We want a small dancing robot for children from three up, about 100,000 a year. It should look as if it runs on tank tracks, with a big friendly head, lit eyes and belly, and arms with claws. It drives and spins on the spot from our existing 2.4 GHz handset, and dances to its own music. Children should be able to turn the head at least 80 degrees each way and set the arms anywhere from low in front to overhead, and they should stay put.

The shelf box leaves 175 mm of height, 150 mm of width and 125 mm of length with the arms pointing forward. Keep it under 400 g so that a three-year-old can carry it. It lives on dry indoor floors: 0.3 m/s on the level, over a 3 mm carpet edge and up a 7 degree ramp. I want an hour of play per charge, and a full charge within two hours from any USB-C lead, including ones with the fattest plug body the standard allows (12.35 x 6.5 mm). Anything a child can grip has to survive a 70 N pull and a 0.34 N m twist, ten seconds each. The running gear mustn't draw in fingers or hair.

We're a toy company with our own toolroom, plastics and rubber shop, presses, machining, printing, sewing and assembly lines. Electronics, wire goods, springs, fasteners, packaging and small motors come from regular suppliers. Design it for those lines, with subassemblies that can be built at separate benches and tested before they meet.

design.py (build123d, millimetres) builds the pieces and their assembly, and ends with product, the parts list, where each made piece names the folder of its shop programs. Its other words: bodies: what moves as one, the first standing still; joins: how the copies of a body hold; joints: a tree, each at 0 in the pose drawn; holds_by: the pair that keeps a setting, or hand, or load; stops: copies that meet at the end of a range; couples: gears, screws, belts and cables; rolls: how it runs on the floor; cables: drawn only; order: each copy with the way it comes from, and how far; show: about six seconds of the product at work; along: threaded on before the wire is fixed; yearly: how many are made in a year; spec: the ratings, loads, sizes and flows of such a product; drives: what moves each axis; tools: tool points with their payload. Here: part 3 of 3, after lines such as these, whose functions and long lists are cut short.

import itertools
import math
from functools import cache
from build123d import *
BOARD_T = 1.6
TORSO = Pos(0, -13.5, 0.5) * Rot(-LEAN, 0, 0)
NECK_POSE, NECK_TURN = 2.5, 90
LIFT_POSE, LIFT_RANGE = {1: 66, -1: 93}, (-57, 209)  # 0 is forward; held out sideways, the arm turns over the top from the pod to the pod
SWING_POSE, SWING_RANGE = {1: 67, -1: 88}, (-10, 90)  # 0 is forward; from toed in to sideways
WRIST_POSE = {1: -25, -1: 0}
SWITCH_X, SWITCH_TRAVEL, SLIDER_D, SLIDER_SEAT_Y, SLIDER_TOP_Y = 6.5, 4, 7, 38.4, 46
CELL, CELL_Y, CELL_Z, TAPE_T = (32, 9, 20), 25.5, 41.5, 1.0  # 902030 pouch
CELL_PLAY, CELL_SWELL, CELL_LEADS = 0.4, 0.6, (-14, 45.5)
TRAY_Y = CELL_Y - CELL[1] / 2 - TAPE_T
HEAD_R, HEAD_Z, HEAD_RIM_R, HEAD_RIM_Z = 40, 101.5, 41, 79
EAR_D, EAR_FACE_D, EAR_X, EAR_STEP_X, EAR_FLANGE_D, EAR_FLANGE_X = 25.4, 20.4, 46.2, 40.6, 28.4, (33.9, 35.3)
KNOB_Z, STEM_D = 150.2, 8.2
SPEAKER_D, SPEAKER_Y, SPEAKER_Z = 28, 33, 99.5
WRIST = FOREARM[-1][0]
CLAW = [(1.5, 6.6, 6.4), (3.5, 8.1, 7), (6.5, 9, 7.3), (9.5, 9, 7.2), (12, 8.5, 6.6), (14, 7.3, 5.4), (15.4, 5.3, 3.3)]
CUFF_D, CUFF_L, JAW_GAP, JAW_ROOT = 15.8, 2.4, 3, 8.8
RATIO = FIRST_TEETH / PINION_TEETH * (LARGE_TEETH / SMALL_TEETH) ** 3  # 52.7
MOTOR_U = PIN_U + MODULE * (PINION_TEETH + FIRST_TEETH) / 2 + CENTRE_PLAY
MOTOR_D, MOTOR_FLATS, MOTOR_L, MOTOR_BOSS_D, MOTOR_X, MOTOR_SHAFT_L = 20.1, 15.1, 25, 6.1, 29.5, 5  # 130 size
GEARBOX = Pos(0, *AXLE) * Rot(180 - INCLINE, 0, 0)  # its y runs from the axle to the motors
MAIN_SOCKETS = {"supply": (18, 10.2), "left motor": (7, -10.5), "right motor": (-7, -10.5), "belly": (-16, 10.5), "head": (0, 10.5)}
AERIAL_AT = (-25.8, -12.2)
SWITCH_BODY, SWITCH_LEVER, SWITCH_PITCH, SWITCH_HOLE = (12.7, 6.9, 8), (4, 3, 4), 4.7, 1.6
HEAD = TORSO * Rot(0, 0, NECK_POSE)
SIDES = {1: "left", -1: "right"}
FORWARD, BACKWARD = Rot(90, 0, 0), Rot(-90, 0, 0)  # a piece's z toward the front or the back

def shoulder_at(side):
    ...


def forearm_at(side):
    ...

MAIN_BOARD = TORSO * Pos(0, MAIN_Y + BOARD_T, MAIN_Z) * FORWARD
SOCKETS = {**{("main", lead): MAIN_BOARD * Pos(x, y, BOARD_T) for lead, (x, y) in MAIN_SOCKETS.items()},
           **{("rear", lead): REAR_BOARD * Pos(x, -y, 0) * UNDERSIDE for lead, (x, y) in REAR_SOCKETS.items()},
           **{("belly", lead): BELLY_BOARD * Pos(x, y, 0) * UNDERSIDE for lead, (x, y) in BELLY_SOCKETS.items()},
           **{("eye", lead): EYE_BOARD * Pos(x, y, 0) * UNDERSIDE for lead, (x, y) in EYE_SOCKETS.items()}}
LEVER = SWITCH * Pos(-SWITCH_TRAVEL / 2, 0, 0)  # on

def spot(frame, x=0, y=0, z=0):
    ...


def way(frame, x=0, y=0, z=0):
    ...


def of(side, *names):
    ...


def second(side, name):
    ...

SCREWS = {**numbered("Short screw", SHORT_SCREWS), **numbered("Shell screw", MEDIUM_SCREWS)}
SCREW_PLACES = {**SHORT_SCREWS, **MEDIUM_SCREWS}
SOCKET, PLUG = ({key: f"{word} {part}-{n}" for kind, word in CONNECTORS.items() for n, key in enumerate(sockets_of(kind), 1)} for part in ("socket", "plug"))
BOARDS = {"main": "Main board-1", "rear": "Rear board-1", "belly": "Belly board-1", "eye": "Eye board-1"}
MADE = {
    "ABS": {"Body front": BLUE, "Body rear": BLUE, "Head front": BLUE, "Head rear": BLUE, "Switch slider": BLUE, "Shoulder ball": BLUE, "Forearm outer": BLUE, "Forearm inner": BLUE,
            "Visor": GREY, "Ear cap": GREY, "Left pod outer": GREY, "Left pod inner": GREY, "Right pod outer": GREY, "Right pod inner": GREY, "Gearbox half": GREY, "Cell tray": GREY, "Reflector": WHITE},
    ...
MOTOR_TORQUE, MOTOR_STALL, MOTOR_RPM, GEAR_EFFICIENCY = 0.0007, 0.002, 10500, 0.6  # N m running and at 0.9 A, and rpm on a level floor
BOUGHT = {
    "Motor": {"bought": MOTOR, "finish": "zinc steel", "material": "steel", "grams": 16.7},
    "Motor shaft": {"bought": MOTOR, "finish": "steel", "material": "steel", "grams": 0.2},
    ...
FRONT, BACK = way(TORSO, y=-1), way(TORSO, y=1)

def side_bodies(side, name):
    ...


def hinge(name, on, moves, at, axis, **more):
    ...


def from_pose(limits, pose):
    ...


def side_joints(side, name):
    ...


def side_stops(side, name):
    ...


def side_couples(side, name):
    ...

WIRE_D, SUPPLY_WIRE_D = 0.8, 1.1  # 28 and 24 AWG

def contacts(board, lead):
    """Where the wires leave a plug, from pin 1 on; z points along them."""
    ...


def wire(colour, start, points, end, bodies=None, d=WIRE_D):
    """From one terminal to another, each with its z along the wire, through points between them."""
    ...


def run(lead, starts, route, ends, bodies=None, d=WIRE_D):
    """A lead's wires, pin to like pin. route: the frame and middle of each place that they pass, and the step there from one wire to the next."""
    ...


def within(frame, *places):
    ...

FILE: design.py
def wiring():
    x, z = CELL_LEADS
    tags = [TORSO * Pos(x, TRAY_Y + TAPE_T, z + dz) * FORWARD for dz in (-2, 0, 2)]
    yield from run("cell", tags, within(TORSO, ((x, 17, z + 0.5), (-0.6, 0, 1.8)), ((x, 14.2, 54), (-1.8, 0, 0.6)), ((-13, 12, 65), (-2.5, 0, 0))), contacts("rear", "cell"), d=SUPPLY_WIRE_D)
    route = within(TORSO, ((16, 12.4, 72), (-2.2, 0, 0)), ((18.5, 7, 74.2), (-1.6, 0, -0.5)), ((20, 0, 74.4), (0, 0, -1.5)), ((19, -5, 72), (1.6, 0.8, 0)))
    yield from run("supply", contacts("rear", "supply"), route, contacts("main", "supply"), d=SUPPLY_WIRE_D)
    for side, name in SIDES.items():
        tags = [GEARBOX * Pos(side * (MOTOR_X - MOTOR_L - 2), MOTOR_U + 13.2 * k, -1) * Rot(180 - 50 * k, 0, 0) for k in (-0.5, 0.5)]
        x = MAIN_SOCKETS[f"{name} motor"][0]
        route = [(GEARBOX, (side * 1.2, MOTOR_U, -9), (0, 4, 0)), *within(TORSO, ((side * 2.5, 7.5, 41), (1, -2, 0)), ((x, 0.5, 42), (2, 0, 0)), ((x, -2.6, 44.8), (2, 0, 0)))]
        yield from run(f"{name} motor", tags, route, contacts("main", f"{name} motor"))
    # The leads that cross a seam are 120 long and lie in a loop, so that they are plugged in with the shells apart.
    route = within(TORSO, ((-16, -5, 67), (2, 0, 0)), ((-15, -9, 61), (1.2, 0, 0.8)), ((-6, -12, 59), (0, 0, 1)), ((10, -12, 60), (0, 0, 1)), ((22, -10, 60), (0, 0, 1)), ((25, -3, 59), (0, 0, 1)), ((18, 2, 58), (0, 0, 1)),
                   ((4, 3, 58), (0, 0, 1)), ((-8, 2, 58), (0, 0, 1)), ((-11, -2, 56), (-0.7, 0, 0.7)), ((-5, -2.5, 53.5), (-0.9, -0.6, 0)), ((0, -4, 50), (-1.6, 0, 0)))
    yield from run("belly", contacts("main", "belly"), route, contacts("belly", "belly"))
    tags = [HEAD * Pos(x, SPEAKER_Y - 3.1, SPEAKER_Z - 9) * FORWARD for x in (3, -3)]
    route = within(HEAD, *[(middle, (-1, 0, 0.4)) for middle in ((5, -16, 97), (16, -8, 103), (16, 0, 117), (4, 8, 123), (-11, 12, 118), (-15, 15, 104), (-7, 19, 93))])
    yield from run("speaker", contacts("eye", "speaker"), route, tags, ["head"] * 9)
    route = [*within(TORSO, ((0, -2.6, 71.4), (2, 0, 0)), ((0, -1.8, 76), (1.4, 0, 0))),
             *within(HEAD, ((0, -0.5, 82), (1.1, 0, 0)), ((2, 4, 93), (0.8, 0.8, 0)), ((0, 1, 105), (0, 0.8, 0.8)), ((0, -12, 106), (-1.4, 0, 0.6)))]
    yield from run("head", contacts("main", "head"), route, contacts("eye", "head"), ["chassis"] * 3 + ["head"] * 5)
    aerial = MAIN_BOARD * Pos(*AERIAL_AT, BOARD_T)
    yield wire("white", aerial, [aerial * Pos(0, 0, 10)], aerial * Pos(1, 18.5, 19) * FORWARD)  # the aerial: a quarter wave long, its end free


# ---------------------------------------------------------------- order of assembly
def put(copies, along=None, travel=30):
    return {"put": [copies] if isinstance(copies, str) else copies, **({"from": along, "travel": travel} if along else {})}


def screw(group):
    return put(SCREWS[group], way(SCREW_PLACES[group][0], z=1), 25)


def group(name, *steps):
    return {"group": name, "steps": list(steps)}


def connectors(copies, board, *leads):
    """Those of a board's leads that are named, or else all."""
    keys = [key for key in SOCKETS if key[0] == board and (key[1] in leads or not leads)]
    return put([copies[key] for key in keys], way(SOCKETS[keys[0]], z=1), 10)


def side_groups(side, name):
    out, inward, arm, root, pod = [side, 0, 0], [-side, 0, 0], forearm_at(side), shoulder_at(side), f"{name.capitalize()} pod"
    return [group(f"{name} motor", put(of(side, "Motor", "Motor shaft")), put(of(side, "Pinion"), out, 10)),
            group(f"{name} pin", put(of(side, "Gear pin")), put(of(side, "First gear"), out, 16), put(of(side, "Third gear"), out, 12)),
            group(f"{name} axle", put(of(side, "Axle")), put(of(side, "Drive gear"), out, 6), put(of(side, "Output gear"), inward, 16), put(of(side, "Second gear"), inward, 12)),
            group(f"{name} claw", put(of(side, "Claw")), put(of(side, "Wrist ring"), way(arm, x=-1), 6)),
            group(f"{name} wheel", put(of(side, "Drive wheel")), put(of(side, "Tyre"), out, 10)),
            group(f"{name} pod", put(f"{pod} outer-1"), put(f"@{name} wheel", inward, 15), put(of(side, "Roller"), inward, 10), put(f"{pod} inner-1", inward, 15), screw(f"{name} pod")),
            group(f"{name} link", put(of(side, "Arm link")), put(of(side, "Elbow ring"), way(arm, z=1), 8), put(second(side, "Elbow ring"), way(arm, z=-1), 8)),
            group(f"{name} arm", put(of(side, "Forearm outer")), put(f"@{name} link", way(arm, y=-1), 25), put(f"@{name} claw", way(arm, y=-1), 25), put(of(side, "Forearm inner"), way(arm, y=-1), 25), screw(f"{name} forearm"),
                  put(of(side, "Shoulder ball"), way(root, x=-1), 20), put(of(side, "Shoulder ring"), way(root, x=-1), 8), put(of(side, "Shoulder retainer"), way(root, x=-1), 8), put(of(side, "Shoulder screw"), way(root, x=-1), 20))]


def order():
    up, behind = way(GEARBOX, z=-1), way(HEAD, y=1)
    return [
        *[step for side, name in SIDES.items() for step in side_groups(side, name)],
        group("gearbox", put("Gearbox half-1"), *[put(f"@{name} {shaft}", up) for name in SIDES.values() for shaft in ("motor", "pin", "axle")],
              put("Gearbox half-2", up), screw("gearbox above"), screw("gearbox below")),
        *[group(f"{name} board", put(BOARDS[name]), connectors(SOCKET, name)) for name in ("main", "belly", "eye")],
        group("rear board", put(BOARDS["rear"]), put("USB socket-1", BACK, 10), put(["Switch body-1", "Switch lever-1"], BACK, 10), connectors(SOCKET, "rear")),
        group("face", put("Visor-1"), put(["Eye lens-1", "Eye lens-2"], behind), put(["Eye diffuser-1", "Eye diffuser-2"], behind), put("@eye board", behind), screw("eye board"), connectors(PLUG, "eye", "head")),
        group("neck", put("Neck collar-1"), put("Neck ring-1", way(HEAD, z=1), 10)),
        group("back of head", put("Head rear-1"), put("Speaker-1", way(HEAD, y=-1), 50)),
        group("head", put("Head front-1"), put("@face", behind, 55), screw("visor"), put(["Ear cap-1", "Ear cap-2", "Knob-1"], behind), put("@neck", behind),
              connectors(PLUG, "eye", "speaker"), put("@back of head", behind, 35), screw("head")),
        group("belly", put("Body front-1"), put("Belly window-1", BACK, 50), put("Belly diffuser-1", BACK, 50), put("Reflector-1", BACK, 50), screw("reflector"),
              put("@belly board", BACK), screw("belly board"), connectors(PLUG, "belly")),
        group("cell", put("Cell tray-1"), put("Foam tape-1", BACK, 15), put("Cell-1", BACK, 15)),
        put("Body rear-1"), put("Switch slider-1", FRONT, 50), put("@rear board", FRONT, 50), screw("rear board"), put("@cell", FRONT, 40), screw("cell tray"), connectors(PLUG, "rear"),
        put("@main board", FRONT), screw("main board"),
        put("@gearbox", FRONT, 40),
        put("@left arm", FRONT), put("@right arm", FRONT), put("@head", FRONT, 60), connectors(PLUG, "main"),
        put("@belly", FRONT, 70), screw("body"), screw("keel"),
        *[put(f"@{name} pod", [side, 0, 0], 35) for side, name in SIDES.items()], screw("pods"),
    ]


def for_sides(listed):
    return [item for side, name in SIDES.items() for item in listed(side, name)]

def arms(lift, swing, wrist):
    return {f"{name} {joint}": values[side < 0] - pose[side] for side, name in SIDES.items() for joint, values, pose in (("shoulder", lift, LIFT_POSE), ("elbow", swing, SWING_POSE), ("wrist", wrist, WRIST_POSE))}


PULL, TWIST = 70, 0.34  # N and N m
NECK_RANGE = from_pose((-NECK_TURN, NECK_TURN), NECK_POSE)
product = {
    "name": "Tracked dancing toy robot",
    "yearly": 100000,
    "pieces": {**{name: {"folder": name.lower().replace(" ", "_"), "material": material, "finish": finish} for material, pieces in MADE.items() for name, finish in pieces.items()}, **BOUGHT},
    "bodies": {
        "chassis": ["Body front-1", "Body rear-1"],
        "head": ["Neck collar-1", "Neck ring-1", "Head front-1", "Head rear-1", "Visor-1", "Eye board-1", "Knob-1", "Speaker-1", *for_sides(lambda side, _: of(side, "Eye lens", "Eye diffuser", "Ear cap")),
                 *[copies[key] for copies in (SOCKET, PLUG) for key in SOCKETS if key[0] == "eye"], *SCREWS["eye board"], *SCREWS["visor"], *SCREWS["head"]],
        "switch": ["Switch lever-1", "Switch slider-1"],
        **side_bodies(1, "left"), **side_bodies(-1, "right"),
    },
    "joins": [
        ["Foam tape-1", "Cell tray-1", "glue"], ["Cell-1", "Foam tape-1", "glue"], ["Speaker-1", "Head rear-1", "glue"],
        ["USB socket-1", "Rear board-1", "solder"], ["Switch body-1", "Rear board-1", "solder"],
        *[[SOCKET[key], BOARDS[key[0]], "solder"] for key in SOCKETS],
        *[[PLUG[key], SOCKET[key], "press"] for key in SOCKETS],  # a plug holds by its contacts and its lock ribs, and pulls out by hand
        *for_sides(lambda side, _: [[*of(side, *pressed), "press"] for pressed in (("Pinion", "Motor shaft"), ("Output gear", "Axle"), ("Drive gear", "Axle"), ("Tyre", "Drive wheel"))]),
    ],
    "joints": [
        hinge("neck", "chassis", "head", spot(TORSO, z=HEAD_RIM_Z), way(TORSO, z=1), range=NECK_RANGE, holds_by=["Neck ring-1", "Body front-1"]),
        {"name": "switch", "type": "slide", "on": "chassis", "moves": "switch", "at": spot(LEVER, z=SWITCH_BODY[2]), "axis": [1, 0, 0], "range": [0, SWITCH_TRAVEL], "holds_by": ["Switch lever-1", "Switch body-1"]},
        *for_sides(side_joints),
    ],
    "stops": [*[{"joint": "neck", "at": at, "between": ["Neck collar-1", "Body rear-1"]} for at in NECK_RANGE],
              *[{"joint": "switch", "at": at, "between": ["Switch lever-1", "Switch body-1"]} for at in (0, SWITCH_TRAVEL)], *for_sides(side_stops)],
    "couples": for_sides(side_couples),
    # peak: the motor's stall in this circuit; the tyre slips at a quarter of it
    "drives": [{"joint": f"{name} wheel", "by": of(side, "Motor", "Motor shaft"), "rated": round(MOTOR_TORQUE * RATIO * GEAR_EFFICIENCY, 3), "peak": round(MOTOR_STALL * RATIO * GEAR_EFFICIENCY, 3),
                "speed": round(6 * MOTOR_RPM / RATIO)} for side, name in SIDES.items()],
    "rolls": {"along": [0, -1, 0], "wheels": for_sides(lambda side, name: [[f"{name} wheel", *of(side, "Tyre")], [f"{name} roller", *of(side, "Roller")]])},
    "tools": [{"on": of(side, "Claw")[0], "at": spot(forearm_at(side), WRIST + CLAW[-1][0]), "payload_kg": 0} for side in SIDES],  # the claws don't close
    # Rails: VBUS 5 V 0.45 A from the USB-C socket feeds the charger on the rear board, which charges the cell at 0.9 C while the switch is off and its thermistor reads 2 to 44 C.
    #   VBAT 3.7 V, 2.4 A at most, from the protected cell (5 A) goes through its lead (3 A), a resettable fuse (holds 1.5 A), the slide switch (3 A), which is the stop, and the supply lead (3 A) to the main board.
    #   +3V3, 0.15 A, from the main board's regulator feeds the controller, the 2.4 GHz radio and the sound memory.
    # Motors: each on one bridge of the MX1508 (1.5 A, 2 A peak), by a resettable fuse (holds 0.5 A) and its two-way lead (2 A). No brakes or encoders: moves are timed. By a shunt at each bridge, the controller cuts a motor that draws over 0.6 A for 0.3 s.
    #   They take 0.2 A on a level floor, at 0.33 m/s. With bridge, fuses and cell the loop has 4.1 ohm: 0.9 A stalled, 1 A on a full cell. The controller lets a motor run down before it reverses it.
    # Belly lights: three transistors, by the four-way belly lead. Eyes: a fourth transistor, and speaker: the amplifier, both by the four-way lead through the neck.
    "cables": list(wiring()),
    "order": order(),
    "show": [
        {"light": True, "seconds": 0.4},
        {"move": {"roll": 120, "neck": 45, **arms((30, 150), (80, 80), (90, -90))}, "seconds": 1.2},
        {"move": {"roll": 40, "neck": -50, **arms((150, 30), (80, 80), (-90, 90))}, "seconds": 1.3},
        {"move": {"roll": 160, "neck": 0, **arms((20, 20), (80, 80), (0, 0))}, "seconds": 1.2},
        {"move": {"roll": 100, **arms((15, 15), (5, 5), (180, 180))}, "seconds": 0.9},
        {"move": {"roll": 0, **arms((LIFT_POSE[1], LIFT_POSE[-1]), (SWING_POSE[1], SWING_POSE[-1]), (WRIST_POSE[1], WRIST_POSE[-1]))}, "seconds": 1.2},
    ],
    "spec": {"grams": 318, "size": [None, None, 150], "volts": 3.7, "watts": 1.4, "run_hours": 1,
             "loads": [{"on": "Knob-1", "newtons": PULL, "way": way(HEAD, z=1), "at": spot(HEAD, z=KNOB_Z)},
                       {"on": "Ear cap-1", "newtons": PULL, "way": way(HEAD, x=1), "at": spot(HEAD, EAR_X, 0, HEAD_Z)},
                       {"on": "Claw-1", "newtons": PULL, "way": way(forearm_at(1), x=1), "at": spot(forearm_at(1), WRIST + JAW_ROOT)},
                       {"on": "Claw-2", "newtons": PULL, "way": way(forearm_at(-1), y=1), "at": spot(forearm_at(-1), WRIST + JAW_ROOT)},
                       *[{"joint": joint, "newton_metres": TWIST} for joint in ("neck", "left shoulder", "left elbow")]]},
}
